**Product:** an outdoor wheeled robot with a collaborative arm, gripper and depth camera

**Who needs it and why**
- Our crews inspect solar parks and substations, and often walk a site only to read, press or fetch something.
- We build and repair our own field equipment, so our technicians must be able to open all of it.

**Volume and cost**
- 50 a year, at €25,000 each in parts and labour.
- We are a sheet-metal and machining workshop with two fitters. Dedicated tooling may cost €3,000 at most for any one part.

**Getting about**
- Gravel, short grass and tarmac, in rain and dust; 0.8 m/s or faster.
- Turns on the spot between panel rows.
- Passes a 900 mm door; the base is at most 1,150 mm long.
- 60 mm ground clearance, fully loaded.
- 100 kg at most without cargo.
- Carries 100 kg on its deck; cases are fixed without drilling.

**Handling**
- 850 mm reach from shoulder to tool face.
- 5 kg at the tool face, tool included.
- Picks objects off the ground 300 mm beside the machine, and grips widths up to 60 mm.
- Takes our existing tools: ISO 9409-1-50-4-M6.

**Energy**
- 48 V, to suit our chargers; 6 hours at a 500 W average.

**Safety and operation**
- Emergency stops at both ends: a controlled stop, then power off (stop category 1), within 250 mm from full speed.
- Stops on touching an obstacle with its front or rear edge.
- A screen for an operator standing at the front.

**Service**
- Any controller in the base can be changed with hand tools, with the arm left in place.

# The design

**1. What the loads are**

My mass budget is 75 kg for the base, 23 kg for the arm and 1.2 kg for gripper and camera: 99.2 kg. The parts add up to an estimated 116 kg, so I size for 116 + 100 = 216 kg, or 530 N a wheel.

**2. Four driven wheels that skid round**

Steered wheels need four more actuators. Castors dig into gravel, and roller wheels clog in it. Four fixed, driven wheels turn on the spot with no extra mechanism, but scrub the tyres.

- With 600 mm wheelbase, 730 mm track and friction of 0.8, a turn takes 0.8 × 530 × 300/√(300² + 365²) × 0.155 = 42 N m a wheel with the weight shared evenly. The gear motors give 55 N m rated and 80 peak. A loaded deck puts more weight on the rear wheels, which then need an estimated 65 N m for the few seconds of a turn.
- 370°/s on a 155 mm radius is 1.0 m/s.
- Scrubbing also tilts the hub. Two 6005 bearings 26 mm apart carry (328 × 0.155 + 530 × 0.059)/0.026 = 3.2 kN at the outer one, against a static rating of about 6.5 kN. The gearbox shaft is left mainly with torque, through its key.

**3. Thirty millimetres of wheel travel**

On a stiff hull one wheel would hang free over every rut. Two equal 135 mm wishbones a corner let each wheel rise 22 mm and drop 8 mm while it stays upright.

- The 43 N/mm spring gives 800 N at the wheel on full bump. A rear wheel needs an estimated 570 N with the deck loaded.
- The damper's upper pin crosses a 122 mm bay. Loaded at mid-span by 1,030 N, a 10 mm pin would see 1,030 × 122/4 ÷ 98 mm³ = 320 MPa, above the yield of annealed 303. A milled yoke, welded in round the damper's eye, leaves the pin mainly in shear.

**4. The arm stands near the rear axle**

At the body's centre the arm would lose 505 mm of reach before passing the rear edge; 230 mm behind centre it loses 275 mm. A 4 mm bulkhead then runs almost under its axis. Four 18 mm posts carry the foot's bolts from the deck to the mid plate.

At full reach over the rear, load and links tip with about 96 N m; the base resists with 75 × 9.81 × 0.3 = 221 N m.

**5. An arm that we can open: two joint sizes, three of each**

A bought arm would take the largest share of the budget, and its faults would go back to its maker. Six different joints would need six casting patterns. Two sizes need two, each used for 150 housings a year.

- Reach: 430 + 368.5 + √(113.5² + 107²) = 954 mm.
- Shoulder, with estimated link masses: 9.81 × (5 × 0.954 + 7.8 × 0.215 + 3 × 0.65 + 1.6 × 0.80 + 1.6 × 0.88) = 109 N m. The motor gives 1.65 × 100 × 0.75 = 124 N m; I rate the joint at 120.
- First wrist joint, with 3 kg level in the fingers: 9.81 × (3 × 0.304 + 1.2 × 0.216 + 1.6 × 0.042) = 12 N m, against 14.
- Couplings: eight radial M4 screws on a 100 mm spigot carry 204/0.05/8 = 510 N each at peak torque. A straight driver reaches them, and a rubber band covers them.

**6. Inside a joint**

Planetary gears would bring backlash to the tool. A hollow 100:1 strain wave unit avoids that, its crossed roller bearing carries the next link, and supply and bus wires pass through its middle.

When power fails, a solenoid pin drops between six points on the rotor, so a link at rest sinks by at most 360/6/100 = 0.6°. The pointed star is clamped by a wave spring, and slips if it is caught at speed.

The camera's lead ends in a 15 mm screw plug, which cannot pass the wrist's 7 mm bore. It runs outside in four clips.

**7. The gripper**

Two meshing cranks 40 mm long, with parallel links, open the pads to 70 mm. The 4 N m motor gives 4/(2 × 0.04) = 50 N a finger, which holds 5 kg at a friction of 0.5, with no margin against a drop. So I limit its load to 3 kg, and its driver closes it at the motor's 5.5 N m peak: 5.5/0.08 = 69 N a finger, over twice that weight. Its worm is self-locking, so the grip survives a power cut.

**8. Rain stays out, heat gets out**

Walls close the wheel bays toward the hull, and only the pivot pins' ends and the motor's cable pass through, the cable in a sealing grommet. Lids, deck and upper shell sit on foam gaskets, and the belly has drains. A fan at each end moves air through a dry tunnel between the motors, past overlapping louvres and a washable filter. How warm the controllers then get is still to be worked out.

**9. Power and stopping**

- The 74 Ah pack lies low in the belly: 48 × 74/500 = 7.1 h.
- Behind the pack's 60 A fuse, each pair of wheel motors has a 30 A branch and the arm a 20 A one.
- From 1 m/s at 2.5 m/s² the base stops in 200 mm, plus 20 mm for response. At half a second the safety relay removes the wheels' torque and opens both contactors.
- A lidar at each end slows the base to 0.15 m/s near obstacles. It then stops 7.5 mm after touch; the contact edges allow 12 mm.

**10. Covers without moulds**

Moulded covers would need large tools for 50 sets a year. I keep every cover to single curvature, so 1.5 mm 5052 sheet can be laser cut, rolled, folded and welded. The console slopes at 28° toward a standing operator.

**Making**
- Hull and covers: 5052 sheet, laser cut, folded or rolled, welded, powder coated.
- Deck (6061) and mid plate (5052): laser cut, pocketed from below to save mass.
- Wishbones, hub carriers, gripper body and fingers: 6061, milled, with reamed bores.
- Foot, joint housings, forearm: A356, sand cast, then machined at their seats.
- Upper arm, motor casings, output rings, rims: 6061, turned.
- Hubs and gripper cranks: C45 steel.
- Joint caps, air boxes, pockets, clips: PA12, printed.
- Rails: slotted extrusion, sawn; cases clamp into the slot.
- Bought: motors, reducers, bearings, encoders, dampers, tyres, battery, controllers, sensors.

**Assembly**
1. Weld the hull; fit wishbones, dampers and hub units.
2. Fit converters, contactors, wheel drives and fans, then the mid plate.
3. Add noses, bumpers, lidars, slot walls, wings, controllers and tray.
4. Fit the wheels and, from below, the battery.
5. Lower the shell and deck; close the service lid.
6. Build the joints on the bench, couple the arm, plug in its boards and close the caps.
7. Fit gripper and camera; test the stops.

**Service**

Computer, controllers and relay come out through a 310 × 88 mm opening in the console's back wall, which also gives a hand access to the front of the tray. Each wheel drive drops out on its own belly lid.

**Check against the brief**

The scanners and taller edges that the touch stop asks for, the larger battery and the caps against rain are not yet in the model that follows, and they hold up its release.
- Speed: met, 1.0 m/s against 0.8. Turning on the spot: met without cargo; with the deck loaded the rear wheels draw on the motors' peak torque, to be tested.
- Door: met, about 800 of 900 mm over the tyres. Length: met, 1,010 of 1,150 mm over the bumpers.
- Clearance: met, 68 mm under the battery's screw heads at full bump, where 60 is asked.
- Mass: **missed**, about 116 kg against 100. No cheap change saves 16 kg. Question to the buyer: may it weigh about 124 kg, with an estimated 3 kg of scanners and larger edges and 5 kg of larger battery?
- Deck load: met at the springs, and at the 80 kg tyres when standing, for a load spread over the rails, with the arm stowed; the pocketed deck plate is to be tested. The rear wheels then keep only about 9 mm of upward travel, and at its end a tyre briefly carries more than its 80 kg. Tyres are rated by the standing load, here 570/9.81 = 58 kg on the spring and an estimated 7 kg of wheel, hub and motor below it, 65 kg in all, with bumps allowed for, so these can stay; they are to be tested on rough ground with the deck loaded.
- Cases without drilling: met, by the rails' slots.
- Reach: met, 954 mm for 850. Tool face: met, ISO 9409-1-50-4-M6.
- 5 kg at the tool face: not shown. 109 of 120 N m leaves 9%, on estimated link masses that must be weighed. The load also exceeds the reducer's 87 N m life rating, so frequent moves at full reach cost life. The gripper lifts only 3 kg, and with level fingers this loads the wrist's reducer past its 10 N m life rating. Both lives must be worked out from the crews' moves, and larger reducers chosen if they fall short.
- Ground pick-up: met. With the tool upright, a point 300 mm beyond the tyres puts the first wrist joint √(586² + 290²) = 654 mm from the shoulder, of 798.5 mm at full stretch. That leaves the elbow bent upward, so the upper arm clears the deck.
- Grip width: met, 70 mm for 60.
- Six hours: barely met when new, on guessed losses, and **missed** as the pack ages; to be tested. 7.1 h assumes full discharge and no losses; with 10% held back and 5% lost, 7.1 × 0.9 × 0.95 = 6.1 h. A 67 Ah pack would be 2 kg lighter, but last only 5.5 h. Nothing is left in reserve for the pack's ageing, so it must grow before release: about 92 Ah still gives 6 hours at 80% of its capacity, and adds about 5 kg.
- Stop buttons: met, two in front and one behind. Stop category 1 within 250 mm: 220 mm calculated, to be tested.
- Touch stop: **missed** below the lidars' plane, else to be tested. The edges are 16 mm high and near the ground, so higher obstacles depend on the lidars. An obstacle lower than 384 mm is struck at up to 1 m/s and pushed 220 mm; a foot before a tyre meets no edge. Each end needs an outdoor safety scanner at shin height that stops the base, through the safety relay, before a tyre reaches a foot, since an edge with 60 mm of clearance passes over toes. A taller edge must also span the tyres; both come at extra cost. The scanners' places, fields and inputs at the relay, and the edge's shape in front of the tyres, are still to be worked out.
- Rain and dust: to be tested, above all at the pivot pins' holes, which have no seals. These holes and the USB and network sockets need caps, which are not in the model yet.
- Screen: 13.3 inch, facing the operator; a brightness that can be read in the sun must still be specified.
- Controller change with the arm in place: to be tested. The openings pass every controller, but some screws lie under the deck's edge and need a short key.
- Opening all of it: **missed** at the gripper, whose driver is potted and motor sealed. Types that open must replace them, unless the buyer agrees to swap them whole.
- Cost and tooling: not costed. Own joints, two housing patterns instead of six, and sheet covers serve them. Quotes must show €25,000 a robot and €3,000 a pattern, and a time plan that two fitters can build 50 a year.

Two more trade-offs: with the camera fitted, the arm's joints keep to half a turn either way. The battery is 150 mm high over a 97 mm belly, so changing it takes ramps and a jack; daily charging is done in place.

design.py (build123d, millimetres) builds the pieces and their assembly, and ends with product, the parts list, where each made piece names the folder of its shop programs. Its other words: bodies: what moves as one, the first standing still; joins: how the copies of a body hold; joints: a tree, each at 0 in the pose drawn; stops: copies that meet at the end of a range; loops: pins that close a linkage; couples: gears, screws, belts and cables; rolls: how it runs on the floor; springs: their two ends; cables: drawn only; order: each copy with the way it comes from, and how far; show: about six seconds of the product at work; along: threaded on before the wire is fixed; carries: the load of its use; yearly: how many are made in a year; spec: the ratings, loads, sizes and flows of such a product; drives: what moves each axis; tools: tool points with their payload. Part 1 of 6:

FILE: design.py
"""Outdoor mobile manipulator: a sprung four-wheel-drive base with a six-axis collaborative arm, gripper and depth camera."""

import functools
import math
from collections import defaultdict, namedtuple

from build123d import *


# ---- Wheels. Sizes across the body are measured from its centre plane.
WHEELBASE, TRACK = 600, 730
TYRE_R, TYRE_W, TREAD_GROOVES, TREAD_SLANT = 155, 68, 60, 38
RIM_R, BEAD_R, RIM_W, RIM_LIP = 109, 105, 40, 4
RIM_WELL_R, RIM_WEB = 42, 12
RIM_DISH_R = 102  # on the inboard side
WINDOW_IN, WINDOW_OUT, WINDOW_ARC, WINDOW_CORNER, SPOKES = 55, 99, 59, 8.5, 5
WHEEL_PCD, HUB_NOSE, HUB_CAP_D = 56, 28, 32
WHEEL_TURNS = {"front": 21, "rear": 33}
HUB_FLANGE_D, HUB_FLANGE_T, HUB_SEAL_D, HUB_D, HUB_END = 72, 10, 30, 25, 296
GEAR_SHAFT, GEAR_KEY, GEAR_PILOT, GEAR_PCD, GEAR_SQUARE, GEAR_LENGTH = 16, 5, 50, 70, 62, 212  # 60-frame planetary gearbox

# ---- Suspension: two equal wishbones and a coil-over damper
PIVOT_Y, WISHBONE, PIVOT_LOW, PIVOT_HIGH, PIN_D = 170, 135, 109, 220, 10
BUSH_D, BUSH_L, BUSH_FLANGE = 12, 10, 18
WISHBONE_T, WISHBONE_LEG, WISHBONE_BAR = 18, 14, (48, 68)
BAY = 122  # between the two bulkheads of an axle
SHIM_T, STACK_PLAY = 1, 1.2  # shims from 0.5 to 1.5 are picked to suit each welded bay, and the inner pins leave room for its scatter
CARRIER_W, CARRIER_IN, CARRIER_OUT, CARRIER_EAR, CARRIER_BOSS = 70, 288, 345, 12, 32
BEARING_Y, BEARING_D, BEARING_W, SPACER_W, SEAL_D, SEAL_W, SEAL_STOP = 300, 47, 12, 7, 40, 5, (36, 1.5)  # 6005, shaft seal 30 x 40 x 5
DAMPER, DAMPER_TILT, DAMPER_EYE, DAMPER_SEAT = 125, 48, 16, 26
SPRING_D, SPRING_WIRE, SPRING_COILS, SPRING_FREE = 36, 5, 5, 80  # 43 N/mm: 800 N at a wheel on full bump, against 570 with the deck loaded
DROOP, BUMP = -3.5, 9.5  # degrees of the wishbones

# ---- Lower body
SKIN, TAPE = 1.5, 0.1  # cover sheet, and the adhesive between two covers
GASKET_T, GASKET_GAP = 1.5, 1  # foam seals, free and squeezed
BELLY_Z, BELLY_T, MID_Z, MID_T = 97, 2, 344, 6
WALL_T, BULKHEAD_T, BULKHEAD_FLANGE = 1.5, 4, 28
HATCH_T, HATCH_LAP, HATCH_SEAL_OUT, SEAL_STRIP_W = 3, (17, 26), 7, 4
DRIVE_LID_LAP, DRIVE_SEAL_OUT, DRIVE_LID_SCREW = (19, 11), 6, (63, 60)
HATCH_POCKET_IN = 18  # the hatch is relieved between the battery's feet
SPLASH_Y, MOTOR_LEAD_Z, MOTOR_LEAD_HOLE = 70, 300, 16  # the splash walls leave a dry tunnel for air and cables between an axle's two motors
TUNNEL_HALF, TUNNEL_VENTS, TUNNEL_LEAD_Y, TUNNEL_HOLE = 64, ((-335, -255), (292, 338)), 54, 24
DRAINS, DRAIN_D = ((-420, 120), (-300, 40), (190, 0), (300, 40), (420, 120)), 4
Plan = namedtuple("Plan", "apex half bow corner")  # an end of the body seen from above
LOWER = Plan(482, 275, 880, 50)
ARCH_R, ARCH_Z, NOSE_SEAM = 72, 226, 292
CHIN = ((117, 208), (237, 263))  # the white nose's lower edge
GRILLE_Z, GRILLE_PITCH, GRILLE_HOLE, GRILLE_COLUMNS, GRILLE_ROWS = 284, 5.6, 2.6, 30, 16
GAUGE_Z, GAUGE, GAUGE_BODY = 230, (26, 16), (36, 20)
AIR_Z, AIR_WINDOW, AIR_WALL, AIR_FLANGE = GRILLE_Z + 2, (172, 88), 2, 6  # the air box behind each grille
LOUVRES, LOUVRE_FROM, LOUVRE_DEPTH, LOUVRE_T, FILTER_FROM, FILTER_T, FILTER_LIP = 6, 6, 18, 2, 26, 10, 5
POCKET_Y, POCKET_Z, POCKET, POCKET_DEPTH = 152, 179, (48, 64), 15
KEYHOLE_Z, KEYHOLE_D, KEYHOLE_SLOT, KEYHOLE_TOP = 149, 30, 18, 180
RIB_T, RIB_W, RIB_SCREW_IN = 4, 20, 12
BUMPER, BUMPER_H = Plan(505, 285, 660, 50), 16  # the contact edge stands 15 ahead of the front band
BUMPER_RAIL, BUMPER_RAIL_T = 38, 3  # its rail reaches under the belly
ARCH_PLATE = ((240, MID_Z), (140, 222), (140, 102))
ARCH_SCREWS = ((284, 329), (284, 306), (185, 120))
WING_ROOT, WING_CREASE, WING_FOOT = (285, 397), (377, 344), 345
WING_HALF, WING_TIP, CREASE_HALF, WAIST, FOOT_HALF = 320, (316, 368), 177, (84, 205), 83
WING_LIGHT, WING_FLANGE = (144, 303), 23
SLOT_APEX, SLOT_END, SLOT_TOP = 371, 321, 402.5
SLOT_RETURN, SLOT_SCREW = 290, (308, 360)  # each end of a slot wall is folded back behind a wing, and screwed to it
SILL_T, SILL_OUT, SILL_IN, SILL_SCREW_IN, SILL_SCREW_Y = 2, 3, 20, 11, (42, 230)
SLOT_FOAM, SLOT_FOAM_GAP, SLOT_FOAM_LAP, POST_PLAY = 6, 4, 8, 7  # the shell's foam seals, free and squeezed; they leave 3 either way for the welded shell's scatter
LIDAR_LEAD_Y, LIDAR_LEAD_Z, LIDAR_LEAD_HOLE = 12, 366, 12  # the holes pass the lidar's M8 plugs
LIDAR_X, LIDAR_BASE, LIDAR_BODY, LIDAR_HEAD, LIDAR_H = -420, 60, 44, 16, 42  # its head scans in the middle of the slot
SPARE_LIDAR_Y = 58  # two blind holes that locate a larger lidar
FAN, FAN_T, FAN_HOLES = 80, 25, 71.5
TRAY_X, TRAY_HALF, TRAY_T, TRAY_LAP = (-104, 150), 222, 2, 14

# ---- Upper body
FRONT, REAR = Plan(490, 285, 720, 50), Plan(472, 285, 720, 50)
BAND_Z, DECK_Z, DECK_T, DECK_X = 398, 480, 8, -160
LIGHT_Z, LIGHT_W, LIGHT_FROM, LIGHT_BACK = 438, 14, 190, 203
SOCKET_Y, SOCKET_Z, SOCKET_D, BUTTON_D = 100, 435, 22, 16
SLOPE, SLOPE_Z, HOOD_Z, HOOD_HALF, CHEEK_LEAN, CHEEK_BEND = 28, 468, 612, 188, 20, 12
SCREEN, SCREEN_AT, SCREEN_BODY, PICTURE, PICTURE_SHIFT = (229, 322), 177, (209, 302), (176, 293), 10  # up the slope, across
STOP_AT, POWER_AT = (64, 185), 40
SPEAKER_X, SPEAKER_Z, SPEAKER_RINGS, SPEAKER_PITCH = -236, 539, 5, 5.3
LEDGE_SCREW = (-267, 276)
SERVICE_Z, SERVICE_OPENING, SERVICE_LAP, SERVICE_SCREW_PITCH = 546, (310, 88), 14, 150  # the lid in the console's back wall
DECK_SCREWS = ((-150, 274), (109, 274), (404, 266))
POSTS, POST_D = ((-121, 232), (381, 232)), 18
RAIL_X, RAIL_Y, RAIL_W, RAIL_H = (-135, 370), 199, 30, 15
PUCK_X, PUCK_D, PUCK_H, PEDESTAL_H, PEDESTAL_NECK, PEDESTAL_BASE, PUCK_PCD = 400, 90, 16, 33, 66, 86, 46
PEDESTAL_BORE, PEDESTAL_RECESS, ANTENNA_LANE_R, ANTENNA_LEAD_D, ANTENNA_LANES = 30, 61, 4, 3, 5

ARM_X, SHOULDER_H, UPPER_ARM, FOREARM, FOREARM_OFFSET, FLANGE_OFFSET = 230, 120, 430, 368.5, 140.5, 107
TURRET, UPPER_LEAN, FOREARM_LEAN, WRIST_LEAN, TOOL_SWING = 91, -30.5, 71.5, 5, 4.5
FOOT_D, FOOT_PCD, FOOT_FLANGE, FOOT_CONE, FOOT_BOSS, FOOT_SCALLOP, PLUG_Z = 154, 132, 11, 38, 46, 34, 24.5
PLUG_FACE, PLUG_FLAT_Z, PLUG_HOLE, PLUG_SCREW_Y = 70.5, 13, 16, 14.5  # the milled seat of the arm's socket
UPPER_R, FOREARM_R, CAST_WALL = 40.5, 30, 4
# The elbow's sections: a point on the inside of the bend and one on its back, along the forearm and along the joint's axis
ELBOW = (((57, 12), (-57, 12)), ((57.2, 17), (-56.5, 25)), ((58.5, 23), (-51, 49)), ((62, 30), (-36, 75)), ((68, 36), (-11, 95)), ((77, 42), (24, 107)),
         ((91, 46), (62, 111)), ((110, 48.5), (98, 111)), ((135, 49.7), (132, 110.3)), ((160, 50), (160, 110)), ((180, 50), (180, 110)))

# A joint's z runs toward its output and its x along its side stub; the origin is where the two axes cross.
Joint = namedtuple("Joint", "name r wall end stub sleeve spigot screw screws seam cap lug_r "  # housing and coupling
                            "seat flange_d flange_t pcd body depth output output_pcd input input_pcd input_screw hollow "  # reducer
                            "stator stack coil gap rotor bearing bearing_d "  # motor
                            "tube tube_thread tube_bearing leg_r star_r star_root star_hub pin_r board_r")  # wire tube, brake and board
LARGE = Joint("Large", 58, 4, 60, 80.5, 12, 100, 4, 8, -49, -68, 51.5,
              40, 110, 9, 102, 90, 27.5, 76, 57, 42, 35.5, 3, 29,
              85, 13, 5.5, 63, 51, 50, 65,
              25, 22, 32, 40, 35, 30.5, 49, 33.5, 44)
SMALL = Joint("Small", 39, 3.5, 56, 57, 10, 64, 3, 6, -36, -56, 33.5,
              38, 72, 7, 64, 54, 26, 45, 34, 27, 20, 2.5, 14,
              50, 14, 4, 35, 26, 25, 37,
              12, 10, 18, 24.5, 19.5, 16, 27.2, 18.5, 28)
JOINT_GAP, SEAM_SLANT, BAND_T, BAND_STRETCH, CAP_WALL, LIGHT_CAP, LIGHT_RING_H = 0.5, 10, 2, 0.022, 2.5, -61, 9
SPIGOT_PLAY = 0.11
REDUCER_SCREWS = {LARGE: 12, SMALL: 8}
# Stations along a joint's axis, the same in both sizes
INPUT_Z, STACK_Z, WALL_Z, BEARING_T, CASING_Z, RING_T, SHAFT_END, BRIDGE_Z, BRIDGE_T, BOARD_Z = 9, 5.5, -14, 7, -23, 3, -27, -33, 6, -42
WASHER_T, STAR_T, WAVE_H, KEEPER_T = 0.8, 2, 1.2, 1.2  # the brake's stack behind the shaft
CASING_FLANGE, LIP, BOARD_T, RATIO = 4, 10, 1.6, 100
LUGS, LEGS, BRAKE_AT, READER_AT = (0, 120, 240), (60, 180, 300), 120, 240
BRIDGE_BOLTS, BRIDGE_PILOT, BRIDGE_WALL, TUBE_BEARING_T = (25, 150, 275), 2, 1.6, 4  # uneven, so that the bridge goes on one way only
SEAL_T, SEAL_STEP = 4, 1  # a joint's lip seal, and the shoulder that it stops on
CLOCK_PIN, SLEEVE_PIN = (3, 12), (4, 8)  # dowels that clock the reducer at both ends, and each coupling
CLOCK_HOLE = 3.1  # the reducer's dowels are bonded in it, and have room in the pieces that its registers centre
FOREARM_PANEL_X, FOREARM_PANEL, FOREARM_PANEL_DEPTH = 233, (92, 14), 1.2  # the recess on the forearm's outer side
TOOL_PILOT, TOOL_PCD, TOOL_RECESS, TOOL_NOSE, TOOL_BUTTONS = 63, 50, 31.5, 9, (0, 67)  # ISO 9409-1-50-4-M6

# ---- Gripper: x forward from the tool flange, y across, z toward the camera
ADAPTER_D, ADAPTER_T, ADAPTER_SPIGOT = 66, 10, (18, 14)
GRIP_END, GRIP_HALF, GRIP_H, GRIP_LID, GRIP_SHELF, GRIP_OPEN = 104, 33, 17, 5, 5, 70
CRANK_AT, LINK_AT, CRANK, LINK_T, LINK_W = (87, 16), (91, 40.5), 40, 6, 10
MODULE, TEETH = 2, 16
GRIP_SHAFT, GRIP_KEY = 10, 3  # key DIN 6885 3 x 3
CRANK_ANGLE, CRANK_SHUT, CRANK_OPEN = 25, -10, 45
FINGER_L, FINGER_H, FINGER_T, PAD_T = 76, 23, 7, 2
LID_SCREW, SPIGOT_SCREW, GRIP_FLOOR, GRIP_WALL = (30, 29.3), 18, 2.5, 7.2
# The gear motor: a 22 mm brushless motor with its planetary stages, and a hardened worm of module 0.8 on a wheel of 30 teeth, 24 across
WORM_CENTRES, WORM_CASE_R, WORM_WHEEL_CASE_R, GRIP_CAN_D, GRIP_CAN_X, GEARBOX_BACK = 17, 8, 14.5, 22, (26.5, 70.5), 64
CAMERA, CAMERA_X, CAMERA_Z, BRACKET_X, BRACKET_W, BRACKET_T = (30, 90, 25), 50, 70, 62, 46, 3

# ---- Standard screws: head across, head high, key
FINE = {10: 1, 16: 1.5, 22: 1}
PITCH = {2.5: 0.45, 3: 0.5, 4: 0.7, 5: 0.8, 6: 1, 8: 1.25} | FINE
M8_SOCKET_PITCH = 1  # the panel thread of an M8 round connector
CLEAR = {2.5: 2.9, 3: 3.4, 4: 4.5, 5: 5.5, 6: 6.6, 8: 9}
CAP_HEAD = {2.5: (4.5, 2.5, 2), 3: (5.5, 3, 2.5), 4: (7, 4, 3), 5: (8.5, 5, 4), 6: (10, 6, 5), 8: (13, 8, 6)}  # ISO 4762
BUTTON_HEAD = {3: (5.7, 1.65, 2), 4: (7.6, 2.2, 2.5), 5: (9.5, 2.75, 3), 6: (10.5, 3.3, 4)}  # ISO 7380
SUNK_HEAD = {3: (6.72, 1.86, 2), 4: (8.96, 2.48, 2.5), 6: (13.44, 3.72, 4)}  # ISO 10642
CLINCH = {3: (4.2, 6.35, 1.5), 5: (6.4, 8.75, 2)}  # self-clinching nuts: hole, body across, body high

LEAD_IN = 0.5  # the chamfer at a seat's mouth

UP = (Align.CENTER, Align.CENTER, Align.MIN)
DOWN = (Align.CENTER, Align.CENTER, Align.MAX)
FLIP = Rot(180, 0, 0)
SIDES = (-1, 1)


def sin(degrees):
    return math.sin(math.radians(degrees))


def cos(degrees):
    return math.cos(math.radians(degrees))


def tan(degrees):
    return math.tan(math.radians(degrees))


# ---- Sizes that follow from those above
FLOOR_Z, MID_TOP, DECK_UNDER = BELLY_Z + BELLY_T, MID_Z + MID_T, DECK_Z - DECK_T
BLUE_IN = SKIN + TAPE  # the blue nose and the side walls lie this far inside the white covers
HULL_HALF = LOWER.half - BLUE_IN - WALL_T
NOSE_END = WHEELBASE / 2 + ARCH_R
CARRIER_Y = PIVOT_Y + WISHBONE
DAMPER_TOP = (CARRIER_Y - DAMPER * cos(DAMPER_TILT), PIVOT_HIGH + DAMPER * sin(DAMPER_TILT))
CONSOLE = Plane((-FRONT.apex, 0, SLOPE_Z), x_dir=(cos(SLOPE), 0, sin(SLOPE)), z_dir=(-sin(SLOPE), 0, cos(SLOPE)))
CHEEK = Plane((0, HOOD_HALF, HOOD_Z), x_dir=(-1, 0, 0), z_dir=(0, cos(CHEEK_LEAN), sin(CHEEK_LEAN)))


# =====================================================================================================================
# Sketching and drilling
# =====================================================================================================================
JigHole = namedtuple("JigHole", "at d depth tap sink ream pitch", defaults=[None])
_drilled, DRILLED = [], {}


def piece(make):
    """Builds a piece once, and keeps in DRILLED its blank before drilling and its list of jig holes."""
    @functools.cache
    @functools.wraps(make)
    def built(*sizes):
        _drilled.clear()
        part = make(*sizes)
        DRILLED[id(part)] = (_drilled[0][0] if _drilled else part, [hole for _, hole in _drilled])
        return part
    return built


def outline(points, plane=Plane.XY):
    """A face through corners (u, v); a third number rounds that corner, or chamfers it if negative."""
    corners, runs = [Vector(p[0], p[1]) for p in points], []
    for k, here in enumerate(corners):
        size = points[k][2] if len(points[k]) > 2 else 0
        back, on = (corners[k - 1] - here).normalized(), (corners[(k + 1) % len(corners)] - here).normalized()
        half = back.get_angle(on) / 2
        reach = size / tan(half) if size > 0 else -size
        crown = here + (back + on).normalized() * (size / sin(half) - size) if size > 0 else None
        runs.append((here + back * reach, crown, here + on * reach))
    edges = []
    for (a, crown, b), (following, _, _) in zip(runs, runs[1:] + runs[:1]):
        if (a - b).length > 1e-6:
            edges.append(Edge.make_line(a, b) if crown is None else Edge.make_three_point_arc(a, crown, b))
        if (b - following).length > 1e-6:
            edges.append(Edge.make_line(b, following))
    face = Face(Wire(edges))
    return plane * (face if face.normal_at().Z > 0 else -face)


def section(*points):
    """Half the section of a round piece, as (radius, z)."""
    return outline(points, Plane.XZ)


def ring(inside, outside, z0, z1, edge=0):
    return section((inside / 2, z0, -edge), (outside / 2, z0, -edge), (outside / 2, z1, -edge), (inside / 2, z1, -edge))


def bent(points, t, plane):
    """The section of a folded sheet: one face runs through the points (u, v, inside radius), and the metal lies to its left."""
    ways = [(Vector(b[0], b[1]) - Vector(a[0], a[1])).normalized() for a, b in zip(points, points[1:])]
    near, far = [], []
    for p, a, b in zip(points, ways[:1] + ways, ways + ways[-1:]):
        left, r = a.cross(b).Z > 0, p[2] if len(p) > 2 else 0
        mitre = Vector(-a.Y - b.Y, a.X + b.X) * (t / (1 + a.dot(b)))
        near.append((p[0], p[1], r and r + t * left))
        far.append((p[0] + mitre.X, p[1] + mitre.Y, r and r + t * (not left)))
    return outline(near + far[::-1], plane)


def around(radius, angles, z=0.0):
    """Places on a circle; angles is a list, or a count for an even pattern."""
    angles = [360 * k / angles for k in range(angles)] if isinstance(angles, int) else angles
    return [Rot(0, 0, a) * Pos(radius, 0, z) for a in angles]


def radial(radius, angles, z):
    """Places round a barrel, with z pointing outward."""
    return [at * Rot(0, 90, 0) for at in around(radius, angles, z)]


def paired(points, z):
    return [Pos(x, side * y, z) for x, y in points for side in SIDES]


def drill(builder, places, d, depth, tap=0, sink=0, ream=False, pitch=None):
    """Jig holes that enter each place against its z. tap: the depth of a thread of size d; sink: a countersink's diameter; pitch: of a fine thread."""
    core = round(d - (pitch or PITCH[d]), 2) if tap else d
    mouth = [(sink / 2 + 0.2, 0.2), (d / 2, (d - sink) / 2)] if sink else [(d / 2, 0.2)]
    thread = [(d / 2, -tap), (core / 2, -tap)] if 0 < tap < depth else []
    end = core if thread else d
    tool = Solid.revolve(section((0, 0.2), *mouth, *thread, (end / 2, -depth), (0, -depth - 0.3 * core)), 360, Axis.Z)
    _drilled.extend((builder.part, JigHole(at, d, depth, tap, sink, ream, pitch)) for at in places)
    with Locations(*places):
        add(tool, mode=Mode.SUBTRACT)


def tap_blind(builder, places, d, length):
    drill(builder, places, d, length + 3 * PITCH[d], tap=length)


def tap_through(builder, places, d, t, pitch=None):
    drill(builder, places, d, t + 4 * (pitch or PITCH[d]), tap=t + 2.5 * (pitch or PITCH[d]), pitch=pitch)


def countersink(builder, places, d, t):
    drill(builder, places, CLEAR[d], t + 1, sink=round(SUNK_HEAD[d][0] + 0.2, 1))


def bow_point(plan, y, inset=0.0):
    """On the bow at the -x end, square behind the outer face's point at y."""
    angle = math.degrees(math.asin(y / plan.bow))
    return Vector(plan.bow - plan.apex - (plan.bow - inset) * cos(angle), (plan.bow - inset) * sin(angle))


def on_bow(plan, y, z, inset=0.0):
    """A place on the bow: z points outward and y upward."""
    point = bow_point(plan, y, inset)
    outward = (point - Vector(plan.bow - plan.apex, 0)).normalized()
    return Plane(point + Vector(0, 0, z), x_dir=Vector(0, 0, 1).cross(outward), z_dir=outward).location


def corner_centre(plan):
    y = plan.half - plan.corner
    return Vector(plan.bow - plan.apex - math.sqrt((plan.bow - plan.corner) ** 2 - y * y), y)


def bow_edges(plan, inset, x_end, y_from=None):
    """The line inset behind the outer face: round the -x end from x_end to x_end, or only from y_from round the +y corner."""
    centre, r = corner_centre(plan), plan.corner - inset
    y_turn = centre.Y * plan.bow / (plan.bow - plan.corner)
    y_start = -y_turn if y_from is None else y_from
    turn, flank = bow_point(plan, y_turn, inset), centre + Vector(0, r)
    crown = centre + (turn + flank - centre * 2).normalized() * r
    side = [Edge.make_three_point_arc(turn, crown, flank), Edge.make_line(flank, (x_end, flank.Y))]
    bow = Edge.make_three_point_arc(*(bow_point(plan, y, inset) for y in (y_start, (y_start + y_turn) / 2, y_turn)))
    return [bow, *side, *(edge.mirror(Plane.XZ) for edge in side if y_from is None)]


def bow_strip(plan, outer, inner, x_end, z, y_from=None):
    """The face between two such lines, at height z."""
    ends = [Edge.make_line((x_end, plan.half - outer), (x_end, plan.half - inner))]
    ends.append(ends[0].mirror(Plane.XZ) if y_from is None else Edge.make_line(bow_point(plan, y_from, outer), bow_point(plan, y_from, inner)))
    return Pos(0, 0, z) * Face(Wire([*bow_edges(plan, outer, x_end, y_from), *bow_edges(plan, inner, x_end, y_from), *ends]))


def bow_face(plan, inset, x_end, z):
    """All that lies inside such a line."""
    return Pos(0, 0, z) * Face(Wire([*bow_edges(plan, inset, x_end), Edge.make_line((x_end, inset - plan.half), (x_end, plan.half - inset))]))


TO_REAR = Rot(0, 0, 180)
RISE = (0, 0, 1)


# =====================================================================================================================
# Hull and plates
# =====================================================================================================================
Unit = namedtuple("Unit", "bought size at grams screw finish")
# Bought boxes; the origin is the middle of the underside
BATTERY = Unit("lithium battery 48 V 74 Ah in a steel case, with protection board on CAN, thermistor, 60 A fuse, a fused gauge port, and a fused charge port that a pilot contact switches on", (265, 400, 150), (-87.5, 0), 22000, 6, "#2b4f8c plastic")
CONTACTOR = "DC contactor 48 V 100 A, 24 V coil with diode, mirror contact"
ON_BELLY = {
    "Fuse block": Unit("covered block of resettable electronic fuses 58 V with two buses: 30, 30 and 20 A; 7.5 and 7.5 A", (40, 64, 34), (84, -66), 120, 4, "black plastic"),
    "Converter 24 V": Unit("DC-DC converter 48 to 24 V, 10 A, fused", (74, 74, 32), (172, -52), 280, 4, "aluminium"),
    "Converter 12 V": Unit("DC-DC converter 48 to 12 V, 10 A, fused", (74, 74, 32), (172, 52), 280, 4, "aluminium"),
    "Contactor": Unit(CONTACTOR, (44, 60, 58), (95, 0), 220, 4, "black plastic"),
    "Second contactor": Unit(CONTACTOR, (44, 60, 58), (82, 66), 220, 4, "black plastic"),
    "Precharge unit": Unit("precharge unit 48 V: 22 ohm resistor with a 24 V relay", (32, 60, 22), (80, 150), 60, 4, "aluminium"),
}
WHEEL_DRIVE = Unit("dual servo drive 48 V, 2 x 12 A, 30 A peak, CANopen, safe torque off, inputs for quick stop, forward and reverse inhibit and brake release, 24 V logic and brake outputs, chopper",
                   (100, 150, 36), (0, 0), 480, 4, "black paint")
ON_LIDS = {f"{flank} wheel drive": WHEEL_DRIVE._replace(at=(164, side * 175)) for flank, side in (("Left", -1), ("Right", 1))}
ON_PLATE = {  # under the console, behind its service lid
    "Computer": Unit("fanless embedded computer 12 V 40 W, 8 GB, 256 GB, three gigabit ports, 2 x 5 W audio", (170, 120, 52), (-225, -140), 1100, 3, "dark grey paint"),
    "Arm controller": Unit("cobot controller 48 V DC, 20 A peak, 24 V logic, Ethernet, CAN, stop inputs, chopper", (180, 128, 47), (-220, 140), 1100, 3, "light grey paint"),
    "Motion controller": Unit("industrial motion controller 24 V 5 W, CANopen, Ethernet, eight digital inputs", (90, 120, 30), (-165, 0), 300, 3, "dark grey paint"),
    "Safety relay": Unit("configurable two-channel safety relay 24 V with two contact edge inputs, interlock input, monitored reset, feedback loop, instant and delayed outputs", (23, 100, 75), (-235, 0), 170, 3, "yellow plastic"),
}
ON_TRAY = {
    "RTK receiver": Unit("RTK satellite receiver 12 V 3 W with 4G and 433 MHz link", (60, 100, 25), (-70, 155), 180, 3, "aluminium"),
    "Router": Unit("industrial Wi-Fi router 12 V 4 W, five ports", (60, 95, 26), (-70, -155), 200, 3, "black paint"),
    "Inertial unit": Unit("nine-axis inertial unit 5 V, USB", (44, 44, 20), (-70, -70), 70, 3, "aluminium"),
}
POWER_BOARD, POWER_BOARD_AT, POWER_BOARD_LIFT = (100, 64), (-50, 10), 12
POWER_INLET, POWER_LIGHT_INPUT = (37, 8), (37, -12)
POWER_OUTLETS = {name: (-32 + 11 * k, 25) for k, name in enumerate(("Computer", "Screen", "Lidar", "Router", "RTK receiver", "Fans"))} | {"Lights": (0, -25)}
DECK_HOLE, BELLY_HOLE, WING_HOLE, GRIP_HOLE = 16, 8, 10, 7  # for cables
ARM_LEAD_D, MOTOR_LEAD_D, CAMERA_D, TOOL_LEAD_D, LIDAR_LEAD_D, THIN_LEAD_D = 8, 7, 4.5, 4, 4, 3
BUMPER_LEAD, WING_LEAD_Z = Pos(32 - LOWER.apex, 40), MID_TOP + 24
TRAY_HOLE = (80, 38)  # the cables rise through the tray here
TRAY_VENTS, TRAY_VENT_W = ((-200, -110), (-95, -15), (90, 200)), 110  # warm air rises from the drives here


def unit_feet(unit):
    """Four fixings on the heavy boxes, two on the light ones."""
    x, y = unit.size[0] / 2 - 8, unit.size[1] / 2 - 8
    return [(a * x, b * y) for a in SIDES for b in SIDES if a == b or unit.grams > 1000]


def unit_screws(unit, z):
    return [Pos(unit.at[0] + x, unit.at[1] + y, z) for x, y in unit_feet(unit)]


def rib_screws(z, upper=False):
    """Where a nose rib is screwed to the belly, or the upper one to the mid plate, at the front."""
    corner = corner_centre(LOWER) + Vector(-cos(62), sin(62)) * (LOWER.corner - RIB_SCREW_IN)
    middle = bow_point(LOWER, 90, RIB_SCREW_IN)
    return paired([(corner.X, corner.Y)], z) + ([Pos(RIB_SCREW_IN - LOWER.apex, 0, z)] if upper else paired([(middle.X, middle.Y)], z))


def both_ends(places):
    return [end * at for end in (Pos(), TO_REAR) for at in places]


def bulkhead_places():
    """Each bulkhead's flange points away from its wheel bay."""
    return [Pos(axle * WHEELBASE / 2, 0, 0) * turn * Pos(BAY / 2, 0, 0) for axle in SIDES for turn in (Pos(), TO_REAR)]


FLANGE_SCREWS = paired([(BULKHEAD_FLANGE - 9, 120)], 0)
WING_TOP_SCREWS = [Pos(x, LOWER.half - 15, 0) for x in (-200, 0, 200)]
WING_FOOT_SCREWS = [Pos(x, LOWER.half - 20, 0) for x in (-55, 55)]
TRAY_SCREWS = paired([(x, TRAY_HALF + TRAY_LAP / 2) for x in (-80, 120)], 0)
LIDAR_SCREWS = [Pos(LIDAR_X + a * (LIDAR_BASE / 2 - 4), b * (LIDAR_BASE / 2 - 4), 0) for a in SIDES for b in SIDES]
BRACKET_FOOT, SHELL_BRACKET_T = LEDGE_SCREW[1] - 46, 4
ARM_BOLTS = [Pos(ARM_X, 0, 0) * at for at in around(FOOT_PCD / 2, (45, 135, 225, 315))]
SLOT_HALF = LOWER.half - SKIN - GASKET_GAP
SLOT_TURN = math.degrees(math.atan2(SLOT_APEX - SLOT_END, SLOT_HALF))
SILL_TOP, CEILING_Z = MID_TOP + SILL_T, SLOT_TOP + SLOT_FOAM_GAP


def slot_x(y, inset=0.0):
    """On the line that lies inset behind the face of the front slot wall."""
    return abs(y) * tan(SLOT_TURN) + inset / cos(SLOT_TURN) - SLOT_APEX


def slot_line(inset, x_end):
    """The corners of that line, from the end of its +y return round the apex to the end of the other."""
    y = SLOT_HALF - inset
    return [(x_end, y), (slot_x(y, inset), y), (slot_x(0, inset), 0), (slot_x(y, inset), -y), (x_end, -y)]


SILL_SCREWS = paired([(slot_x(y, SILL_SCREW_IN), y) for y in SILL_SCREW_Y], 0)
SLOT_SCREWS = [Pos(-SLOT_SCREW[0], side * SLOT_HALF, SLOT_SCREW[1]) * Rot(-side * 90, 0, 0) for side in SIDES]  # z points outward
LIDAR_GROMMETS = [Pos(slot_x(LIDAR_LEAD_Y), side * LIDAR_LEAD_Y, LIDAR_LEAD_Z) * Rot(0, 0, -side * SLOT_TURN) * Rot(0, -90, 0) for side in SIDES]


def lifted(places, z):
    return [Pos(0, 0, z) * at for at in places]


def from_below(places):
    return [at * FLIP for at in places]


HATCH_SCREWS = paired([(BATTERY.at[0] + x, BATTERY.size[1] / 2 + 14) for x in (-100, 0, 100)], 0)


def clinch_holes(builder, places, d, t):
    drill(builder, places, CLINCH[d][0], t + 1)


def belly_seal(unit, out, width):
    """A closed strip round the opening for a box, at the belly's underside."""
    rims = [window((unit.size[0] + 2 * to, unit.size[1] + 2 * to), to + 3, Pos(*unit.at, BELLY_Z)).outer_wire() for to in (out + width / 2, out - width / 2)]
    return Face(rims[0], rims[1:])


@piece
def make_belly_gasket(unit, out):
    with BuildPart() as gasket:
        extrude(belly_seal(unit, out, SEAL_STRIP_W), GASKET_T, dir=RISE)
    return gasket.part


DRIVE_LID_SCREWS = paired([(side * DRIVE_LID_SCREW[0], DRIVE_LID_SCREW[1]) for side in SIDES], 0)
DRIVE_LID_NUTS = [Pos(*unit.at, FLOOR_Z) * at for unit in ON_LIDS.values() for at in DRIVE_LID_SCREWS]


@piece
def make_drive_lid():
    """A wheel drive is lowered on it, and slides out under the body; its opening then lets a hand at contactors, fuses and converters."""
    with BuildPart() as lid:
        with BuildSketch(Plane.XY.offset(BELLY_Z)):
            RectangleRounded(WHEEL_DRIVE.size[0] + 2 * DRIVE_LID_LAP[0], WHEEL_DRIVE.size[1] + 2 * DRIVE_LID_LAP[1], 10)
            with Locations(*DRIVE_LID_SCREWS):
                Circle(CLEAR[3] / 2, mode=Mode.SUBTRACT)
            with Locations(*unit_screws(WHEEL_DRIVE, 0)):
                Circle(CLEAR[WHEEL_DRIVE.screw] / 2, mode=Mode.SUBTRACT)
        extrude(amount=-HATCH_T)
        extrude(belly_seal(WHEEL_DRIVE, DRIVE_SEAL_OUT, SEAL_STRIP_W + 0.5), -GASKET_GAP, dir=RISE, mode=Mode.SUBTRACT)
    return lid.part


@piece
def make_hatch():
    """The battery's skid plate. The pack is charged in place; to renew it, the robot stands on ramps and a jack lowers it on this plate."""
    with BuildPart() as hatch:
        with BuildSketch(Plane.XY.offset(BELLY_Z)):
            with Locations(BATTERY.at):
                RectangleRounded(BATTERY.size[0] + 2 * HATCH_LAP[0], BATTERY.size[1] + 2 * HATCH_LAP[1], 10)
            with Locations(*HATCH_SCREWS):
                Circle(CLEAR[5] / 2, mode=Mode.SUBTRACT)
            with Locations(*unit_screws(BATTERY, 0)):
                Circle(CLEAR[BATTERY.screw] / 2, mode=Mode.SUBTRACT)
        extrude(amount=-HATCH_T)
        extrude(belly_seal(BATTERY, HATCH_SEAL_OUT, SEAL_STRIP_W + 0.5), -GASKET_GAP, dir=RISE, mode=Mode.SUBTRACT)
        extrude(window([side - 2 * HATCH_POCKET_IN for side in BATTERY.size[:2]], 12, Pos(*BATTERY.at, BELLY_Z)), -GASKET_GAP, mode=Mode.SUBTRACT)
    return hatch.part


@piece
def make_splash_wall():
    """Closes a wheel bay toward the hull, behind the sealed motor; only the motor's cable passes it."""
    with BuildPart() as wall:
        with BuildSketch(Plane.XZ.offset(-SPLASH_Y)):
            with Locations((0, (FLOOR_Z + MID_Z) / 2)):
                Rectangle(BAY, MID_Z - FLOOR_Z)
            with Locations((0, MOTOR_LEAD_Z)):
                Circle(MOTOR_LEAD_HOLE / 2, mode=Mode.SUBTRACT)
        extrude(amount=-SKIN)
    return wall.part


@piece
def make_belly_plate():
    with BuildPart() as plate:
        for end in (Pos(), TO_REAR):
            extrude(end * bow_face(LOWER, BLUE_IN + SKIN + 0.2, 0, BELLY_Z), BELLY_T, dir=RISE)
        with Locations((0, 0, BELLY_Z)):
            Box(WHEELBASE - BAY, 2 * (LOWER.half - BLUE_IN), BELLY_T, align=UP)
        with BuildSketch(Plane.XY.offset(BELLY_Z)):
            with GridLocations(WHEELBASE, 2 * (PIVOT_Y + 60), 2, 2):  # the lower wishbones drop through here
                RectangleRounded(BAY, 150, 6)
            with Locations(*both_ends(rib_screws(0))):
                Circle(CLEAR[4] / 2)
            for unit in ON_BELLY.values():
                with Locations(*unit_screws(unit, 0)):
                    Circle(CLEAR[unit.screw] / 2)
            for unit in (BATTERY, *ON_LIDS.values()):
                with Locations(unit.at):
                    RectangleRounded(unit.size[0] + 6, unit.size[1] + 6, 6)
            with Locations(*both_ends([BUMPER_LEAD])):
                Circle(BELLY_HOLE / 2)
            with Locations(*{(x, side * y) for x, y in DRAINS for side in SIDES}):
                Circle(DRAIN_D / 2)
        extrude(amount=BELLY_T, mode=Mode.SUBTRACT)
        clinch_holes(plate, lifted(both_ends(WING_FOOT_SCREWS), FLOOR_Z) + DRIVE_LID_NUTS, 3, BELLY_T)
        clinch_holes(plate, lifted(HATCH_SCREWS, FLOOR_Z), 5, BELLY_T)
    return plate.part


@piece
def make_bulkhead():
    """The face toward the wheel bay lies on x = 0. All its openings lie in the tunnel, so a fan on it can only draw through the nose."""
    with BuildPart() as wall:
        extrude(bent([(BULKHEAD_FLANGE, MID_Z), (0, MID_Z, BULKHEAD_T + 1), (0, FLOOR_Z)], BULKHEAD_T, Plane.XZ), HULL_HALF, both=True)
        with BuildSketch(Plane.YZ):
            with Locations((0, GRILLE_Z)):
                Circle(FAN / 2 - 2)
            with Locations(*((side * TUNNEL_LEAD_Y, GRILLE_Z) for side in SIDES)):
                Circle(TUNNEL_HOLE / 2)
        extrude(amount=BULKHEAD_T, mode=Mode.SUBTRACT)
        with Locations(*paired([(BULKHEAD_FLANGE, POSTS[1][1])], MID_Z)):  # clears a post's screw
            Box(30, 16, 20, mode=Mode.SUBTRACT)
        face = Plane.YZ.offset(BULKHEAD_T).location
        pins = [(PIVOT_Y, PIVOT_LOW), (PIVOT_Y, PIVOT_HIGH), DAMPER_TOP]
        drill(wall, [face * Pos(side * y, z) for y, z in pins for side in SIDES], PIN_D + 0.1, BULKHEAD_T + 1)
        tap_through(wall, [face * Pos(a * FAN_HOLES / 2, GRILLE_Z + a * FAN_HOLES / 2) for a in SIDES], 4, BULKHEAD_T)
        tap_through(wall, lifted(FLANGE_SCREWS, MID_Z), 4, BULKHEAD_T)
    return wall.part


def arch(x, r=ARCH_R):
    """A wheel arch, on the xz plane."""
    return outline([(x - r, 0), (x + r, 0), (x + r, ARCH_Z + ARCH_R, r), (x - r, ARCH_Z + ARCH_R, r)], Plane.XZ)


ARCH_NUTS = [Pos(end * x, HULL_HALF, z) * Rot(90, 0, 0) for x, z in ARCH_SCREWS for end in SIDES]


@piece
def make_side_wall():
    with BuildPart() as wall:
        with Locations((0, HULL_HALF + WALL_T / 2, FLOOR_Z)):
            Box(2 * (NOSE_END - 0.2), WALL_T, MID_Z - FLOOR_Z, align=UP)
        for axle in SIDES:  # each arch ends on the edges of its two bulkheads
            extrude(arch(axle * WHEELBASE / 2, BAY / 2 + 1), LOWER.half, both=True, mode=Mode.SUBTRACT)
        clinch_holes(wall, ARCH_NUTS, 3, WALL_T)
    return wall.part


# x from and to, y from and to, on both sides: windows for air under the computer and the arm controller, and pockets from below between walls and screws
MID_WINDOWS = ((-204, -158, 98, 182),)
MID_POCKETS = ((-434, -393, 68, 205), (-355, -311, 78, 218), (-293, -245, 78, 218), (-204, -134, 206, 250), (158, 206, 66, 248),
               (245, 355, 78, 218), (393, 434, 36, 205), (-355, -245, 238, 266), (245, 355, 238, 266))
MID_POCKET_DEPTH = 4


def cut_pockets(pockets, z, depth, corner):
    for x0, x1, y0, y1 in pockets:
        for at in paired([((x0 + x1) / 2, (y0 + y1) / 2)], z):
            extrude(window((x1 - x0, y1 - y0), corner, at), depth, mode=Mode.SUBTRACT)


@piece
def make_mid_plate():
    with BuildPart() as plate:
        for end in (Pos(), TO_REAR):
            extrude(end * bow_face(LOWER, 0, 0, MID_Z), MID_T, dir=RISE)
        with BuildSketch(Plane.XY.offset(MID_Z)):
            with Locations((sum(TRAY_X) / 2, 0)):
                RectangleRounded(TRAY_X[1] - TRAY_X[0], 2 * TRAY_HALF, 12)
            for x0, x1 in TUNNEL_VENTS:
                with Locations(((x0 + x1) / 2, 0)):
                    RectangleRounded(x1 - x0, 2 * TUNNEL_HALF, 12)
            with Locations(*ARM_BOLTS):
                Circle(CLEAR[8] / 2)
            with Locations(*paired(POSTS, 0)):
                Circle(CLEAR[6] / 2)
        extrude(amount=MID_T, mode=Mode.SUBTRACT)
        cut_pockets(MID_WINDOWS, MID_Z, MID_T, 12)
        cut_pockets(MID_POCKETS, MID_Z, MID_POCKET_DEPTH, 12)
        countersink(plate, both_ends(rib_screws(MID_TOP, True)) + [wall * at for wall in bulkhead_places() for at in lifted(FLANGE_SCREWS, MID_TOP)], 4, MID_T)
        drill(plate, paired([(LIDAR_X, SPARE_LIDAR_Y)], MID_TOP), 5, 3)
        fixings = both_ends(WING_TOP_SCREWS + SILL_SCREWS) + TRAY_SCREWS + paired([(LEDGE_SCREW[0], BRACKET_FOOT)], 0)
        tap_through(plate, lifted(fixings, MID_TOP), 4, MID_T)
        tap_through(plate, lifted(both_ends(LIDAR_SCREWS), MID_TOP) + [at for unit in ON_PLATE.values() for at in unit_screws(unit, MID_TOP)], 3, MID_T)
    return plate.part


POWER_BOARD_HOLES = [(a * (POWER_BOARD[0] / 2 - 4.5), b * (POWER_BOARD[1] / 2 - 4.5)) for a in SIDES for b in SIDES]


@piece
def make_tray():
    with BuildPart() as tray:
        with BuildSketch(Plane.XY.offset(MID_TOP)):
            with Locations((sum(TRAY_X) / 2, 0)):
                RectangleRounded(TRAY_X[1] - TRAY_X[0] + 12, 2 * (TRAY_HALF + TRAY_LAP), 8)
            with Locations(TRAY_HOLE):
                RectangleRounded(80, 70, 15, mode=Mode.SUBTRACT)
            with Locations(*TRAY_SCREWS):
                Circle(CLEAR[4] / 2, mode=Mode.SUBTRACT)
            for y0, y1 in TRAY_VENTS:
                with Locations((TRAY_HOLE[0], (y0 + y1) / 2)):
                    RectangleRounded(TRAY_VENT_W, y1 - y0, 15, mode=Mode.SUBTRACT)
            with Locations(POWER_BOARD_AT), Locations(*POWER_BOARD_HOLES):
                Circle(CLEAR[3] / 2, mode=Mode.SUBTRACT)
        extrude(amount=TRAY_T)
        clinch_holes(tray, [at for unit in ON_TRAY.values() for at in unit_screws(unit, MID_TOP + TRAY_T)], 3, TRAY_T)
    return tray.part


@piece
def make_post(thread):
    with BuildPart() as post:
        length = DECK_UNDER - MID_TOP
        revolve(section((0, 0), (POST_D / 2, 0, -0.5), (POST_D / 2, length, -0.5), (0, length)), Axis.Z)
        tap_blind(post, [Pos(0, 0, length), FLIP], thread, 18)
    return post.part


RAIL_SCREWS = [RAIL_X[0] + (RAIL_X[1] - RAIL_X[0]) * k / 8 for k in (1, 4, 7)]
PLUG_X = ARM_X + FOOT_D / 2 + 22  # the arm's cable leaves its plug here
ARM_GLAND = Pos(PLUG_X, 140, DECK_Z)  # far enough aside for a free loop, in which the plug is drawn off
FOOT_DOWELS = (90, 270)  # they locate the arm on the deck
CAMERA_SOCKET = Pos(ARM_X + 65, 66, DECK_Z)

DECK_POCKETS = ((-141, -5, 8, 185), (10, 150, 8, 185), (165, 295, 85, 185), (310, 435, 55, 185), (-100, 360, 214, 258))  # x from and to, y from and to
DECK_POCKET_DEPTH = 5
DECK_SEAL_IN = 4.25


def deck_seal(width):
    """A closed strip along the deck's edge, at its underside."""
    faces = []
    for side in SIDES:
        inset = DECK_SEAL_IN + side * width / 2
        face = TO_REAR * bow_face(REAR, inset, -DECK_X - inset, DECK_UNDER)
        faces.append(face.fillet_2d(6 - side * width / 2, face.vertices().group_by(Axis.X)[0]))
    return Face(faces[0].outer_wire(), [faces[1].outer_wire()])


@piece
def make_deck_gasket():
    with BuildPart() as gasket:
        extrude(deck_seal(SEAL_STRIP_W), GASKET_T, dir=RISE)
    return gasket.part


@piece
def make_deck():
    with BuildPart() as deck:
        extrude(TO_REAR * bow_face(REAR, 0, -DECK_X, DECK_UNDER), DECK_T, dir=RISE)
        with BuildSketch(Plane.XY.offset(DECK_UNDER)):
            with Locations((PUCK_X, 0)):
                Circle(DECK_HOLE / 2)
            with Locations(*lifted([CAMERA_SOCKET, ARM_GLAND], -DECK_Z)):
                Circle(BUTTON_D / 2 + 0.1)
            with Locations(*ARM_BOLTS):
                Circle(CLEAR[8] / 2)
        extrude(amount=DECK_T, mode=Mode.SUBTRACT)
        cut_pockets(DECK_POCKETS, DECK_UNDER, DECK_POCKET_DEPTH, 12)
        extrude(deck_seal(SEAL_STRIP_W + 0.5), GASKET_GAP, dir=RISE, mode=Mode.SUBTRACT)
        countersink(deck, paired(POSTS, DECK_Z), 6, DECK_T)
        countersink(deck, paired(DECK_SCREWS, DECK_Z), 3, DECK_T)
        drill(deck, paired([(x, RAIL_Y) for x in RAIL_SCREWS], DECK_Z), CLEAR[5], DECK_T + 1)
        drill(deck, [Pos(PUCK_X, 0, DECK_Z) * at for at in around(PUCK_PCD / 2, 3)], CLEAR[4], DECK_T + 1)
        drill(deck, [Pos(ARM_X, 0, DECK_Z) * at for at in around(FOOT_PCD / 2, FOOT_DOWELS)], 5.98, DECK_T + 1, ream=True)
    return deck.part


RAIL_FLOOR = 6
RAIL_SECTION = [(side * y, z) for side, run in ((1, 1), (-1, -1)) for y, z in
                [(RAIL_W / 2, 0), (RAIL_W / 2, RAIL_H), (3, RAIL_H), (3, RAIL_H - 3), (9, RAIL_H - 3), (9, RAIL_FLOOR)][::run]]  # slot 6


@piece
def make_rail():
    with BuildPart() as rail:
        extrude(outline(RAIL_SECTION, Plane.YZ.offset(RAIL_X[0])), RAIL_X[1] - RAIL_X[0])
        drill(rail, from_below([Pos(x, 0, 0) for x in RAIL_SCREWS]), 5, RAIL_FLOOR + 3, tap=RAIL_FLOOR + 1.7)
    return rail.part


@piece
def make_pedestal():
    with BuildPart() as pedestal:
        base, neck, bore, recess, floor = PEDESTAL_BASE / 2, PEDESTAL_NECK / 2, PEDESTAL_BORE / 2, PEDESTAL_RECESS / 2, PEDESTAL_H - GASKET_GAP
        revolve(section((bore, GASKET_GAP, -0.5), (recess, GASKET_GAP), (recess, 0), (base, 0, -0.5), (base, 11, 2), (neck, 11, 2), (neck, PEDESTAL_H, -0.5),
                        (recess, PEDESTAL_H), (recess, floor), (bore, floor, -0.5)), Axis.Z)
        drill(pedestal, around(PUCK_PCD / 2, 3, PEDESTAL_H), CLEAR[4], PEDESTAL_H + 1)
    return pedestal.part


@piece
def make_pedestal_gasket():
    """One lies in each end of the pedestal, round its screws."""
    with BuildPart() as gasket:
        with BuildSketch():
            Circle(PEDESTAL_RECESS / 2 - 0.5)
            Circle(PEDESTAL_BORE / 2 + 1, mode=Mode.SUBTRACT)
            with PolarLocations(PUCK_PCD / 2, 3):
                Circle(CLEAR[4] / 2, mode=Mode.SUBTRACT)
        extrude(amount=GASKET_T)
    return gasket.part


# =====================================================================================================================
# Covers
# =====================================================================================================================
def corner_light(plan, outer, inner, width):
    """The shape of a light strip round the +y corner, centred on z = 0."""
    x_end = LIGHT_BACK - plan.apex
    with BuildPart(mode=Mode.PRIVATE) as strip:
        extrude(bow_strip(plan, outer, inner, x_end, -width / 2, LIGHT_FROM), width, dir=RISE)
        with Locations(on_bow(plan, LIGHT_FROM, 0, outer), Pos(x_end, plan.half - outer, 0) * Rot(-90, 0, 0)):
            Cylinder(width / 2, inner - outer, align=DOWN)
    return strip.part


LIGHT_PLACES = [Pos(0, 0, LIGHT_Z), Pos(0, 0, LIGHT_Z) * FLIP]

SOCKET_PLACES = [on_bow(FRONT, side * SOCKET_Y, SOCKET_Z) for side in SIDES]
REAR_STOP = on_bow(REAR, 0, LIGHT_Z)


def cheek_y(z):
    return HOOD_HALF + (HOOD_Z - z) * tan(CHEEK_LEAN)


def slope_z(x):
    return SLOPE_Z + (x + FRONT.apex) * tan(SLOPE)


CHEEK_TIP = cheek_y(DECK_Z + 9)  # where slope, cheek and bow meet
HOOD_CREST = (HOOD_Z - SLOPE_Z) / tan(SLOPE) - FRONT.apex
HOOD_BACK = DECK_X - 0.2


@piece
def make_front_band():
    with BuildPart() as band:
        extrude(bow_strip(FRONT, 0, SKIN, DECK_X, BAND_Z), DECK_Z + 12 - BAND_Z, dir=RISE)
        with BuildSketch(Plane.YZ):  # the top edge follows the console's slope
            with BuildLine():
                tip = (CHEEK_TIP, slope_z(bow_point(FRONT, CHEEK_TIP).X))
                ThreePointArc((-tip[0], tip[1]), (0, SLOPE_Z), tip)
                for side in SIDES:
                    Polyline((side * tip[0], tip[1]), (side * (tip[0] + 4), DECK_Z + 3), (side * (tip[0] + 11), DECK_Z), (side * 300, DECK_Z), (side * 300, HOOD_Z), (0, HOOD_Z))
            make_face()
        extrude(amount=FRONT.apex + 10, both=True, mode=Mode.SUBTRACT)
        with Locations(*LIGHT_PLACES):
            add(corner_light(FRONT, -2, 4, LIGHT_W), mode=Mode.SUBTRACT)
        with Locations(*SOCKET_PLACES):
            Cylinder(SOCKET_D / 2 + 0.2, 10, mode=Mode.SUBTRACT)
    return band.part


@piece
def make_rear_band():
    """Drawn with its bow toward -x, like the front band."""
    with BuildPart() as band:
        extrude(bow_strip(REAR, 0, SKIN, -DECK_X, BAND_Z), DECK_UNDER - BAND_Z, dir=RISE)
        with Locations(*LIGHT_PLACES):
            add(corner_light(REAR, -2, 4, LIGHT_W), mode=Mode.SUBTRACT)
        with Locations(REAR_STOP):
            Cylinder(BUTTON_D / 2 + 0.1, 10, mode=Mode.SUBTRACT)
    return band.part


@piece
def make_shell_rim():
    with BuildPart() as rim:
        extrude(TO_REAR * bow_face(REAR, SKIN, SKIN - HOOD_BACK, DECK_UNDER - 4), 4, dir=RISE)
        extrude(TO_REAR * bow_face(REAR, SKIN + 18, -DECK_X - 16, DECK_UNDER - 4), 4, dir=RISE, mode=Mode.SUBTRACT)
        tap_through(rim, paired(DECK_SCREWS, DECK_UNDER), 3, 4)
    return rim.part


@piece
def make_slot_ceiling(plan):
    """The band is welded round it. It closes the shell above the slot, and lands on the slot wall with a wide gasket; drawn with its bow toward -x."""
    with BuildPart() as ceiling:
        extrude(bow_face(plan, SKIN, -SLOT_RETURN, CEILING_Z), SKIN, dir=RISE)
        extrude(outline([(*p, 6 * (0 < k < 4)) for k, p in enumerate(slot_line(SLOT_FOAM_LAP, 0))], Plane.XY.offset(CEILING_Z)), SKIN, dir=RISE, mode=Mode.SUBTRACT)
        if plan is REAR:
            with Locations(*(TO_REAR * at for at in paired(POSTS[1:], CEILING_Z))):
                Hole((POST_D + POST_PLAY) / 2)
    return ceiling.part


@piece
def make_slot_gasket():
    """Stuck under a ceiling; the top edge of the slot wall sinks into it."""
    with BuildPart() as gasket:
        edges = slot_line(SKIN - SLOT_FOAM_LAP, -SLOT_RETURN) + slot_line(SLOT_FOAM_LAP, -SLOT_RETURN)[::-1]
        extrude(outline([(*p, 6 * (0 < k % 5 < 4)) for k, p in enumerate(edges)], Plane.XY.offset(CEILING_Z)), -SLOT_FOAM, dir=RISE)
    return gasket.part


@piece
def make_post_collar():
    """Stretched over a rear post and stuck to the ceiling, it shuts the play round the post."""
    with BuildPart() as collar:
        revolve(ring(POST_D - 0.6, POST_D + 3 * POST_PLAY, 0, SLOT_FOAM), Axis.Z)
    return collar.part


@piece
def make_screen_gasket():
    with BuildPart() as gasket:
        with BuildSketch():
            RectangleRounded(SCREEN[0] - 2, SCREEN[1] - 2, 2)
            RectangleRounded(SCREEN_BODY[0] + 2, SCREEN_BODY[1] + 2, 2, mode=Mode.SUBTRACT)
        extrude(amount=GASKET_T)
    return gasket.part


STOP_PLACES = [CONSOLE.location * Pos(STOP_AT[0], side * STOP_AT[1]) for side in SIDES]
POWER_PLACE = CONSOLE.location * Pos(POWER_AT, 0)
SCREEN_PLACE = CONSOLE.location * Pos(SCREEN_AT, 0, GASKET_GAP)
SERVICE_LID_PLACE = Plane((HOOD_BACK, 0, SERVICE_Z), x_dir=(0, 1, 0), z_dir=(1, 0, 0)).location
SERVICE_SCREWS = paired([(k * SERVICE_SCREW_PITCH, (SERVICE_OPENING[1] + SERVICE_LAP) / 2) for k in (-1, 0, 1)], 0)
SERVICE_NUTS = [SERVICE_LID_PLACE * at for at in from_below(lifted(SERVICE_SCREWS, -SKIN))]


def service_face(lap, hole):
    with BuildSketch(mode=Mode.PRIVATE) as face:
        RectangleRounded(SERVICE_OPENING[0] + 2 * lap, SERVICE_OPENING[1] + 2 * lap, 10)
        with Locations(*SERVICE_SCREWS):
            Circle(hole / 2, mode=Mode.SUBTRACT)
    return face.sketch


@piece
def make_service_lid():
    """Opens the console to a hand and a short key: computer, controllers and safety relay come out through it, with arm, deck and shell in place."""
    with BuildPart() as lid:
        with BuildSketch():
            add(service_face(SERVICE_LAP, CLEAR[3]))
        extrude(amount=SKIN)
    return lid.part


@piece
def make_service_gasket():
    with BuildPart() as gasket:
        with BuildSketch():
            add(service_face(SERVICE_LAP - 1, CLEAR[4]))
            RectangleRounded(SERVICE_OPENING[0] + 2, SERVICE_OPENING[1] + 2, 10, mode=Mode.SUBTRACT)
        extrude(amount=GASKET_T)
    return gasket.part


@piece
def make_hood():
    with BuildPart() as hood:
        extrude(bent([(HOOD_BACK, DECK_UNDER), (HOOD_BACK, HOOD_Z, 3), (HOOD_CREST, HOOD_Z, 4), (-FRONT.apex, SLOPE_Z)], SKIN, Plane.XZ), CHEEK_TIP, both=True)
        crest, tip = (HOOD_Z - SLOPE_Z) / sin(SLOPE), (bow_point(FRONT, CHEEK_TIP).X + FRONT.apex + 1.35) / cos(SLOPE)
        with BuildSketch(CONSOLE):  # the front edge lies just behind the band
            with BuildLine():
                ThreePointArc((tip, -CHEEK_TIP), (1.35 / cos(SLOPE), 0), (tip, CHEEK_TIP))
                Polyline((tip, CHEEK_TIP), (-5, CHEEK_TIP), (-5, -CHEEK_TIP), (tip, -CHEEK_TIP))
            make_face()
            with Locations((SCREEN_AT, 0)):
                RectangleRounded(SCREEN_BODY[0] + 1, SCREEN_BODY[1] + 1, 2)
            with Locations((STOP_AT[0], -STOP_AT[1]), (STOP_AT[0], STOP_AT[1]), (POWER_AT, 0)):
                Circle(BUTTON_D / 2 + 0.1)
        extrude(amount=3, both=True, mode=Mode.SUBTRACT)
        for side in SIDES:  # the edges follow the cheeks
            extrude(outline([(tip, side * CHEEK_TIP), (crest - 2, side * HOOD_HALF), (crest, side * HOOD_HALF), (crest, side * 250), (tip, side * 250)], CONSOLE), 3, both=True, mode=Mode.SUBTRACT)
            edge = [(HOOD_HALF, HOOD_Z + 1), (HOOD_HALF, HOOD_Z - 5), (CHEEK_TIP, DECK_Z + 9), (250, DECK_Z + 9), (250, HOOD_Z + 1)]
            extrude(outline([(side * y, z) for y, z in edge], Plane.YZ.offset(HOOD_CREST - 2)), 70, mode=Mode.SUBTRACT)
            end = FRONT.half - SKIN - 0.2  # an ear shuts the slit between the cheek's ledge and the deck
            ear = [(CHEEK_TIP, DECK_UNDER), (end, DECK_UNDER), (end, DECK_Z), (cheek_y(DECK_Z), DECK_Z, CHEEK_BEND), (CHEEK_TIP, DECK_Z + 9)]
            extrude(outline([(side * p[0], *p[1:]) for p in ear], Plane.YZ.offset(HOOD_BACK)), SKIN, dir=(-1, 0, 0))
        extrude(window(SERVICE_OPENING, 10, SERVICE_LID_PLACE), 3, both=True, mode=Mode.SUBTRACT)
        clinch_holes(hood, SERVICE_NUTS, 3, SKIN)
    return hood.part


SPEAKER_PLACE = CHEEK.location * Pos(-SPEAKER_X, (SPEAKER_Z - HOOD_Z) / cos(CHEEK_LEAN))


@piece
def make_cheek(side):
    """The console's flank, with its speaker holes and the ledge beside it."""
    with BuildPart() as cheek:
        profile = [(FRONT.half, DECK_Z), (cheek_y(DECK_Z), DECK_Z, CHEEK_BEND), (cheek_y(HOOD_Z), HOOD_Z)]
        extrude(bent(profile, SKIN, Plane.YZ.offset(HOOD_BACK - SKIN)), -FRONT.apex)
        extrude(bow_face(FRONT, SKIN, 0, BAND_Z), HOOD_Z, dir=RISE, mode=Mode.INTERSECT)
        under = SKIN / cos(SLOPE)  # the upper edge lies under the hood
        edge = [(HOOD_BACK + 5, HOOD_Z - SKIN - 3.5), (HOOD_BACK - SKIN, HOOD_Z - SKIN - 3.5), (HOOD_BACK - SKIN - 3.5, HOOD_Z - SKIN), (HOOD_CREST + 1.4, HOOD_Z - SKIN),
                (HOOD_CREST - 1, slope_z(HOOD_CREST - 1) - under), (-452, slope_z(-452) - under), (-FRONT.apex, slope_z(-452) - under), (-FRONT.apex, HOOD_Z + 9), (HOOD_BACK + 5, HOOD_Z + 9)]
        extrude(outline([(-x, (z - HOOD_Z) / cos(CHEEK_LEAN)) for x, z in edge], CHEEK), 4, both=True, mode=Mode.SUBTRACT)
        with Locations(SPEAKER_PLACE), Locations(*(at for k in range(SPEAKER_RINGS + 1) for at in around(k * SPEAKER_PITCH, max(6 * k, 1)))):
            Cylinder(GRILLE_HOLE / 2, 8, mode=Mode.SUBTRACT)
        with Locations((*LEDGE_SCREW, DECK_Z)):
            Cylinder(CLEAR[4] / 2, 8, mode=Mode.SUBTRACT)
        if side < 0:
            mirror(about=Plane.XZ, mode=Mode.REPLACE)
    return cheek.part
